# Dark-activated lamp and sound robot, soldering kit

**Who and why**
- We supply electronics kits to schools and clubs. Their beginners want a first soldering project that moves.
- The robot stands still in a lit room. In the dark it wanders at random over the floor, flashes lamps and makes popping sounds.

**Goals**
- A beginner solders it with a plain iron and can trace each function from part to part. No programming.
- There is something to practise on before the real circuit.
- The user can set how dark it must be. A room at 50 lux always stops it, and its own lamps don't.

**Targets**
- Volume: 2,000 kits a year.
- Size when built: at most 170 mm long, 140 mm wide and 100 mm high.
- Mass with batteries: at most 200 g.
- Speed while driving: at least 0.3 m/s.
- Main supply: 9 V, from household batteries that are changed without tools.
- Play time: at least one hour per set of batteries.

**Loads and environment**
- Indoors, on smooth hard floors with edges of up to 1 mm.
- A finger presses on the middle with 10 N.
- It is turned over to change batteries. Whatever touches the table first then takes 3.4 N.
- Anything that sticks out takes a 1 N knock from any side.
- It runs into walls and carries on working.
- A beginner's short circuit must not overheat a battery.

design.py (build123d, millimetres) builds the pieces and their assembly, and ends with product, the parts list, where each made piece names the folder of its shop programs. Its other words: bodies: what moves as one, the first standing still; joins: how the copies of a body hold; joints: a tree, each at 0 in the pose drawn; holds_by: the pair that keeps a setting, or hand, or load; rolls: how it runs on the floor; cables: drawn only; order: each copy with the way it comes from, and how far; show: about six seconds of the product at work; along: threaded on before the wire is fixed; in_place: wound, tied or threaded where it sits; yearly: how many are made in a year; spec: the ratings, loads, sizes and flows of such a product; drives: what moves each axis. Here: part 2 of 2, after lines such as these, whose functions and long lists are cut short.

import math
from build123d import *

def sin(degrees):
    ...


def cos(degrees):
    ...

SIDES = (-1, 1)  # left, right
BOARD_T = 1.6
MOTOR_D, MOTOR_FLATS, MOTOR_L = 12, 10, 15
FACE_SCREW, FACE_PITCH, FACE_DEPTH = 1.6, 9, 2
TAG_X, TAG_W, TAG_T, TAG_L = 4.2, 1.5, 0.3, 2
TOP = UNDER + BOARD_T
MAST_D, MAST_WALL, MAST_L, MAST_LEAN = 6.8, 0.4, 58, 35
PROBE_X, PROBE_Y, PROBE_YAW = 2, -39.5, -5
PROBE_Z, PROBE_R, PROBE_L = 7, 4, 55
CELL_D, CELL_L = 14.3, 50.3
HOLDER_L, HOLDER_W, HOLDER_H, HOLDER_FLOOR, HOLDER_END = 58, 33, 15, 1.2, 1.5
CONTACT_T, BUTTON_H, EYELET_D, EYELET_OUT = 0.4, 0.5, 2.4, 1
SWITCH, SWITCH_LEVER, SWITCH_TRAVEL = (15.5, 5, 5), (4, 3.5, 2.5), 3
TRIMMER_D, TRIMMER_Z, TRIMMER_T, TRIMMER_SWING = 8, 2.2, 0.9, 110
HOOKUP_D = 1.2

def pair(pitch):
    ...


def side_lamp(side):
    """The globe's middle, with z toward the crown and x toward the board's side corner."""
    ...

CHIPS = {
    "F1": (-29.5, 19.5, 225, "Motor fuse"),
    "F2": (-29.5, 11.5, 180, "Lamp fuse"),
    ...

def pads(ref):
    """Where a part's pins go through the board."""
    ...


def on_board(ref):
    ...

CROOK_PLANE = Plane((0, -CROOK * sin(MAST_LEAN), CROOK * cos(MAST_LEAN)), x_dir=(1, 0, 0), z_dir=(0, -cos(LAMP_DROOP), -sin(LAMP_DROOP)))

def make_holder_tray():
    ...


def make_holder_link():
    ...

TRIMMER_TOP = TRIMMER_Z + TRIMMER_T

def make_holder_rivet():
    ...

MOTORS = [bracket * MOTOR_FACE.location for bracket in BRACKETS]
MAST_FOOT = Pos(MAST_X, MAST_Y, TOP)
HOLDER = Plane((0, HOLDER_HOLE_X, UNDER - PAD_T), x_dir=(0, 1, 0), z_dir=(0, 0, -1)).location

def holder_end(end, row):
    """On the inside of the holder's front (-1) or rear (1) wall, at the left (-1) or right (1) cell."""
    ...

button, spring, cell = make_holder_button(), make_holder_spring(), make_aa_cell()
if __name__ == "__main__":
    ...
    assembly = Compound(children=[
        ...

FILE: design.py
        HOLDER * make_holder_tray(),  # Holder tray-1
        *[holder_end(end, end) * button for end in SIDES],  # Holder button
        *[holder_end(end, -end) * spring for end in SIDES],  # Holder spring
        holder_end(1, 0) * make_holder_link(),  # Holder link-1
        *[holder_end(end, end) * Pos(0, 0, CONTACT_T + BUTTON_H + CELL_L) * Rot(180, 0, 0) * cell for end in SIDES],  # AA cell
        Pos(0, 0, TOP) * make_holder_rivet(),  # Holder rivet-1
    ])


# ---------------------------------------------------------------- product

def copies(name, count):
    return [f"{name}-{k + 1}" for k in range(count)]


def bought(name, finish, material, grams, **more):
    return {"bought": name, "finish": finish, "material": material, "grams": grams, **more}


def made(folder, material, finish, **more):
    return {"folder": folder, "material": material, "finish": finish, **more}


def lead(colour, *points):
    return {"d": HOOKUP_D, "finish": f"{colour} plastic", "through": [["chassis", list(point)] for point in points]}


def above(*points):
    return [(x, y, TOP + z) for x, y, z in points]


def from_pad(ref, pin, z):
    return above((*pads(ref)[pin], 0 if z > 0 else -BOARD_T), (*pads(ref)[pin], z))


def to_tag(motor, x):
    return tuple((MOTORS[motor] * Pos(x, 0, -MOTOR_L - TAG_L)).position)


def at_eyelet(row):
    return [tuple((holder_end(-1, row) * Pos(0, 0, -HOLDER_END - EYELET_OUT - out)).position) for out in (0, 2)]


MOTOR = "brushed DC motor N20, 12 x 10 x 15, shaft 1.5, 7.5 V, 5400 rpm, 0.06 A, stall 0.15 A"
LAMP = "flasher lamp bulb G4.5 E10, 2.6 V 0.3 A"
BATTERY_NAME = "9 V alkaline block battery PP3, 0.55 Ah"
SNAP_NAME = "9 V battery snap connector, upright, board mount, four legs"
HOLDER_NAME = "battery holder 2 x AA, 58 x 33 x 15, solder eyelets, 3 V"
SWITCH_NAME = "slide switch DPDT, 15.5 x 5, 3 mm travel, right angle, 1 A 30 V"
TRIMMER_NAME = "open trimmer potentiometer 8 mm, 500k"
TRANSFORMER_NAME = "audio transformer EI-10, 8 ohm to 1k"
DRIVE_NPN, RELAY_FET = "NPN transistor PN2222A, TO-92, 0.6 A", "N-channel MOSFET transistor 2N7000, TO-92, 0.2 A"
MOTOR_PARTS = ["Motor can", "Motor magnets", "Motor cap", "Motor bushes", "Motor rotor", "Motor windings"]
LAMP_PARTS = ["Lamp glass", "Lamp cap", "Lamp insulator", "Lamp contact", "Lamp mount"]
BOARD = "Circuit board-1"
CHIP_NAMES = [name for *_, name in CHIPS.values()]
CHIP_COPIES = [copy for name in dict.fromkeys(CHIP_NAMES) for copy in copies(name, CHIP_NAMES.count(name))]
SOLDERED = [*CHIP_COPIES, *copies("Drive outer lead", 8), *copies("Drive base lead", 4), *copies("Relay outer lead", 2), "Relay base lead-1",
            *copies("Photodarlington", 2), "Relay-1", "Switch frame-1",
            "Transformer bobbin-1", "Trimmer terminals-1", "Piezo speaker-1", "Snap stud-1", "Snap socket-1", "Wire link-1", "Skid-1",
            *copies("Lamp stay", 4), *copies("Probe wire", 2), "Mast contact wire-1", "Mast shell wire-1"]
ABOVE, BELOW = [0, 0, 1], [0, 0, -1]
SHAFTS = [list(place.z_axis.direction) for place in MOTORS]


def put(names, way, travel=20):
    return {"put": names, "from": list(way), "travel": travel}


def drive_steps(k):
    n, shaft = k + 1, SHAFTS[k]
    return [{"group": f"drive {n}", "steps": [
        {"put": [f"Motor bracket-{n}"]},
        put([f"{part}-{n}" for part in MOTOR_PARTS] + [f"Motor brush-{2 * n - 1}", f"Motor brush-{2 * n}"], [-v for v in shaft], 30),
        put([f"Motor screw-{2 * n - 1}", f"Motor screw-{2 * n}"], shaft, 10),
        put([f"Tyre-{n}"], shaft, 10)]},
        put([f"@drive {n}"], BELOW), put([f"Bracket screw-{n}"], ABOVE)]


product = {
    "name": "Dark-activated lamp and sound robot kit",
    "yearly": 2000,
    "pieces": {
        "Circuit board": made("circuit_board", "FR4", "#b9bd6b plastic"),
        "Motor bracket": made("motor_bracket", "galvanised steel DX51D", "zinc steel"),
        "Tyre": made("tyre", "rubber NR", "grey rubber"),
        "Skid": made("skid", "phosphor bronze", "tin"),
        "Lamp stay": made("lamp_stay", "phosphor bronze", "tin"),
        "Wire link": made("wire_link", "copper", "tin"),
        "Mast": made("mast", "PP", "#dc3550 plastic"),
        "Mast contact wire": made("mast_contact_wire", "spring steel", "tin"),
        "Mast shell wire": made("mast_shell_wire", "spring steel", "tin"),
        "Probe wire": made("probe_wire", "spring steel", "tin"),
        "Holder pad": made("holder_pad", "foam", "white foam"),
        "Motor can": bought(MOTOR, "nickel", "steel", 1.8, threads=[
            {"male": False, "d": FACE_SCREW, "pitch": 0.35, "from": [x, y, 0], "to": [x, y, -FACE_DEPTH]} for x, y in pair(FACE_PITCH)]),
        "Motor magnets": bought(MOTOR, "dark grey", "ferrite", 1),
        "Motor cap": bought(MOTOR, "black plastic", "PA6", 0.2),
        "Motor bushes": bought(MOTOR, "bronze", "sintered bronze", 0.1),
        "Motor brush": bought(MOTOR, "tin", "phosphor bronze", 0.02),
        "Motor rotor": bought(MOTOR, "steel", "steel", 1),
        "Motor windings": bought(MOTOR, "copper", "copper", 0.5),
        "Lamp glass": bought(LAMP, "clear", "glass", 0.6),
        "Lamp cap": bought(LAMP, "brass", "brass", 0.9),
        "Lamp insulator": bought(LAMP, "black plastic", "glass", 0.1),
        "Lamp contact": bought(LAMP, "tin", "brass", 0.1),
        "Lamp mount": bought(LAMP, "#e6d2dc plastic", "glass", 0.06),
        "Probe sleeve": bought("PVC insulating sleeving, bore 4, wall 0.4", "#746e72 plastic", "PVC", 0.5, flexible=True),
        "Wire sleeve": bought("silicone insulating sleeving, bore 0.7, wall 0.25", "white rubber", "silicone", 0.03),
        "CdS cell": bought("CdS photoresistor 5 mm, 2k in light, 1M dark", "#d4d4d2 plastic", "ceramic", 0.25),
        "Motor fuse": bought("resettable fuse 1206, 0.35 A 16 V", "#2f4f38 plastic", "polymer", 0.01),
        "Lamp fuse": bought("resettable fuse 1206, 1.1 A 8 V", "#2f4f38 plastic", "polymer", 0.01),
        "Divider resistor": bought("chip resistor 1206, 33k", "black plastic", "ceramic", 0.01),
        "Feedback resistor": bought("chip resistor 1206, 22k", "black plastic", "ceramic", 0.01),
        "Sensor resistor": bought("chip resistor 1206, 680 ohm", "black plastic", "ceramic", 0.01),
        "Base resistor": bought("chip resistor 1206, 1k", "black plastic", "ceramic", 0.01),
        "Delay capacitor": bought("chip capacitor 1206, 10 uF 16 V", "#b08d5a plastic", "ceramic", 0.03),
        "Flyback diode": bought("diode 1N4148W, SOD-123", "black plastic", "epoxy", 0.01),
        "Clamp diode": bought("two-way suppressor diode SMF22CA, breaks down at 26 V", "black plastic", "epoxy", 0.02),
        "Drive transistor": bought(DRIVE_NPN, "black plastic", "epoxy", 0.15),
        "Drive outer lead": bought(DRIVE_NPN, "tin", "copper", 0.015),
        "Drive base lead": bought(DRIVE_NPN, "tin", "copper", 0.015),
        "Relay transistor": bought(RELAY_FET, "black plastic", "epoxy", 0.15),
        "Relay outer lead": bought(RELAY_FET, "tin", "copper", 0.01),
        "Relay base lead": bought(RELAY_FET, "tin", "copper", 0.01),
        "Photodarlington": bought("photodarlington light sensor, 5 mm dark diffused dome, wide angle, 1 mA per mW/cm2", "black plastic", "epoxy", 0.3),
        "Relay": bought("signal relay DPDT G6S-2, polarised coil 9 V 580 ohm, contacts 2 A", "white plastic", "PBT", 1.8),
        "Switch frame": bought(SWITCH_NAME, "nickel", "steel", 1.3),
        "Switch wafer": bought(SWITCH_NAME, "#bcc4b4 plastic", "glass epoxy", 0.07),
        "Switch lever": bought(SWITCH_NAME, "black plastic", "acetal", 0.1),
        "Transformer core": bought(TRANSFORMER_NAME, "#e3c21c plastic", "steel and copper, taped", 2.4),
        "Transformer bobbin": bought(TRANSFORMER_NAME, "#2c2018 plastic", "phenolic", 0.3),
        "Trimmer wafer": bought(TRIMMER_NAME, "#33281f plastic", "phenolic", 0.1),
        "Trimmer terminals": bought(TRIMMER_NAME, "tin", "steel", 0.15),
        "Trimmer wiper": bought(TRIMMER_NAME, "nickel", "steel", 0.15),
        "Piezo speaker": bought("piezo speaker 12 mm, 12 nF, 30 V peak", "black plastic", "PBT", 1.2),
        "Snap plate": bought(SNAP_NAME, "#8c7c68 plastic", "fibre board", 0.8),
        "Snap stud": bought(SNAP_NAME, "nickel", "steel", 1.4),
        "Snap socket": bought(SNAP_NAME, "nickel", "steel", 1.4),
        "Battery": bought(BATTERY_NAME, "black paint", "steel case with cells", 46),
        "Holder tray": bought(HOLDER_NAME, "black plastic", "ABS", 6),
        "Holder button": bought(HOLDER_NAME, "nickel", "steel", 0.25),
        "Holder spring": bought(HOLDER_NAME, "nickel", "spring steel", 0.35, flexible=True),
        "Holder link": bought(HOLDER_NAME, "nickel", "steel", 0.1),
        "AA cell": {"bought": "CELL AA", "grams": 23},
        "Bracket screw": {"bought": "TAPPING 2.9x6.5"},
        "Motor screw": {"bought": "ISO7045 M1.6x2.5"},  # set with a drop of threadlocker
        "Holder rivet": bought("nylon snap rivet 3 mm, split shank, grip 4.8", "#c9c5b2 plastic", "PA6", 0.12),
    },
    "bodies": {
        "chassis": [BOARD],
        "left rotor": ["Motor rotor-1", "Motor windings-1", "Tyre-1"],
        "right rotor": ["Motor rotor-2", "Motor windings-2", "Tyre-2"],
        "lever": ["Switch lever-1"],
        "wiper": ["Trimmer wiper-1"],
    },
    "joins": [
        *[[name, BOARD, "solder"] for name in SOLDERED],
        ["Lamp contact-1", "Lamp stay-1", "solder"], ["Lamp cap-1", "Lamp stay-2", "solder"],
        ["Lamp contact-2", "Lamp stay-3", "solder"], ["Lamp cap-2", "Lamp stay-4", "solder"],
        ["Lamp contact-3", "Mast contact wire-1", "solder"], ["Lamp cap-3", "Mast shell wire-1", "solder"],
        *[["CdS cell-1", name, "solder"] for name in copies("Probe wire", 2)],
        *[[f"Tyre-{n}", f"Motor rotor-{n}", "press"] for n in (1, 2)],
        ["Wire sleeve-1", "Probe wire-1", "press"],
        ["Holder pad-1", BOARD, "glue"], ["Holder tray-1", "Holder pad-1", "glue"],  # the tape's own adhesive
        ["Holder rivet-1", "Holder tray-1", "snap"],
        ["Battery-1", BOARD, "rests"], ["Battery-1", "Snap socket-1", "snap"], ["Battery-1", "Snap stud-1", "snap"],
        *[[name, "Holder tray-1", "snap"] for name in copies("AA cell", 2)],
    ],
    "joints": [
        *[{"name": f"{name} shaft", "type": "hinge", "on": "chassis", "moves": f"{name} rotor", "at": list(place.position), "axis": shaft}
          for name, place, shaft in zip(("left", "right"), MOTORS, SHAFTS)],
        {"name": "switch", "type": "slide", "on": "chassis", "moves": "lever", "at": list((on_board("SW1") * Pos(0, 0, SWITCH[2] / 2)).position),
         "axis": list(on_board("SW1").x_axis.direction), "range": [0, SWITCH_TRAVEL], "holds_by": ["Switch lever-1", "Switch frame-1"]},
        {"name": "threshold", "type": "hinge", "on": "chassis", "moves": "wiper", "at": list((on_board("RV1") * Pos(0, 0, TRIMMER_TOP)).position),
         "axis": ABOVE, "range": [-TRIMMER_SWING, TRIMMER_SWING], "holds_by": ["Trimmer wiper-1", "Trimmer wafer-1"]},
    ],
    # Each tyre rolls on a radius of TYRE_D / 2 * cos(TILT) = 0.72 mm: 0.41 m/s at the rated speed.
    "drives": [{"joint": f"{name} shaft", "by": [f"Motor can-{n}", f"Motor rotor-{n}"], "rated": 0.0004, "peak": 0.0011, "speed": 32400, "brake": False}
               for n, name in ((1, "left"), (2, "right"))],
    "rolls": {"along": [0, -1, 0], "wheels": [["left shaft", "Tyre-1"], ["right shaft", "Tyre-2"]]},
    # 9 V rail, from the block battery through fuse F1 (0.35 A) and one switch pole: the dark switch and relay coil (16 mA), and behind
    #   the relay both motors (60 mA each running, 150 mA stalled). The battery's snap is soldered straight into the board.
    # 3 V rail, from the AA holder by the last two leads, through fuse F2 (1.1 A), the other pole and the relay: three lamps (0.3 A each).
    #   The lamps hang on their stays and mast wires; the centre one feeds the transformer, and that the piezo, which D4 keeps under 30 V.
    # Left motor: the first two leads; its driver is Q1 and Q2 (0.6 A).
    # Right motor: the next two leads, on the opposite brushes; its driver is Q3 and Q4.
    # CdS cell: the two probe wires, to the gate of Q5. The slide switch cuts both rails. There is no brake, encoder or fan.
    # All six leads are 26 AWG, good for 2 A, and are soldered at both ends.
    "cables": [
        lead("red", *from_pad("M1", 0, 4), *above((-2.5, -11, 15), (-6, -8, 20.5), (-17, -3, 22), (-36, 0, 16), (-55.5, 2, 3), (-58.5, 3.5, -4)), to_tag(0, -TAG_X)),
        lead("black", *from_pad("M1", 1, 2), *above((-19, -2.5, 7), (-23, 0.5, 10), (-33, 0, 7), (-45, -5, 3.5), (-51.5, -7.5, -1), (-53.5, -7, -7)), to_tag(0, TAG_X)),
        lead("red", *from_pad("M2", 0, 1), *above((6, -11, 4), (16, -4, 4), (25, 2, 5.5), (36, 9.5, 11.5), (43, 12, 8), (48.5, 13, 0), (52, 9.5, -8)), to_tag(1, TAG_X)),
        lead("black", *from_pad("M2", 1, 1), *above((20, -1, 4.5), (26, 4, 5), (36, 11, 8), (47, 13, 5), (53, 10.5, -2), (53.5, 3, -6), (53.5, -2.5, -9)), to_tag(1, -TAG_X)),
        lead("red", *at_eyelet(-1), *above((-15, -24, -11), (-24, -12, -9)), *from_pad("BT2", 0, -5)[::-1]),
        lead("black", *at_eyelet(1), *above((0, -25, -7), (-18, -24, -6), (-28, -10, -7)), *from_pad("BT2", 1, -5)[::-1]),
    ],
    "order": [
        {"put": [BOARD]},
        put(CHIP_COPIES, BELOW),
        put(["Wire link-1", *copies("Photodarlington", 2), "Relay-1", "Piezo speaker-1"], ABOVE),
        *[put([f"Drive transistor-{n}", f"Drive base lead-{n}", f"Drive outer lead-{2 * n - 1}", f"Drive outer lead-{2 * n}"], ABOVE)
          for n in (1, 2, 3, 4)],
        put(["Relay transistor-1", "Relay base lead-1", *copies("Relay outer lead", 2)], ABOVE),
        put(["Trimmer wafer-1", "Trimmer terminals-1", "Trimmer wiper-1"], ABOVE),
        put(["Switch frame-1", "Switch wafer-1", "Switch lever-1"], ABOVE),
        put(["Transformer core-1", "Transformer bobbin-1"], ABOVE),
        put(["Snap plate-1", "Snap stud-1", "Snap socket-1"], ABOVE),
        put(copies("Lamp stay", 4), ABOVE),
        *[put([f"{part}-{n}" for part in LAMP_PARTS], side_lamp(side).z_dir) for n, side in zip((1, 2), SIDES)],
        {"group": "probe", "steps": [
            {"put": ["Probe wire-1"]},
            put(["Wire sleeve-1"], [sin(PROBE_YAW), -cos(PROBE_YAW), 0], PROBE_L),
            put(["CdS cell-1"], BELOW),
            put(["Probe wire-2"], ABOVE),
            {"put": ["Probe sleeve-1"], "in_place": "threaded"}]},
        put(["@probe"], ABOVE),
        {"group": "mast", "steps": [
            {"put": [f"{part}-3" for part in LAMP_PARTS]},
            put(["Mast contact wire-1"], [-1, 0, 0]),
            put(["Mast shell wire-1"], [1, 0, 0]),
            put(["Mast-1"], [0, sin(MAST_LEAN), -cos(MAST_LEAN)], MAST_L + 15)]},
        put(["@mast"], ABOVE),
        *drive_steps(0), *drive_steps(1),
        put(["Holder pad-1"], BELOW),
        put(["Holder rivet-1"], ABOVE),  # its nose guides the tray before the tape grips
        put(["Holder tray-1", *copies("Holder button", 2), *copies("Holder spring", 2), "Holder link-1"], BELOW),
        put(["Skid-1"], BELOW, 40),
        put(copies("AA cell", 2), BELOW),
        put(["Battery-1"], [1, 0, 0]),
    ],
    "show": [
        {"move": {"switch": SWITCH_TRAVEL}, "seconds": 0.7},
        {"move": {"threshold": 60}, "seconds": 0.7},
        *[step for roll in (80, 160, 240) for step in (
            {"light": True, "seconds": 0.3}, {"move": {"roll": roll}, "seconds": 0.6}, {"light": False, "seconds": 0.6})],
    ],
    "spec": {"grams": 160, "volts": 9,
             "loads": [{"on": "Snap stud-1", "newtons": 15, "way": [-1, 0, 0]},  # snapping the battery on
                       {"on": "Snap socket-1", "newtons": 15, "way": [-1, 0, 0]},
                       {"on": "Mast shell wire-1", "newtons": 1.7, "way": BELOW, "at": list((MAST_FOOT * CROOK_PLANE.location).position)},  # on its back at a cell change
                       {"on": "Mast contact wire-1", "newtons": 1.7, "way": BELOW, "at": list((MAST_FOOT * CROOK_PLANE.location).position)},
                       {"on": BOARD, "newtons": 10, "way": BELOW, "at": [0, 0, TOP]}]},  # a finger on the board
}
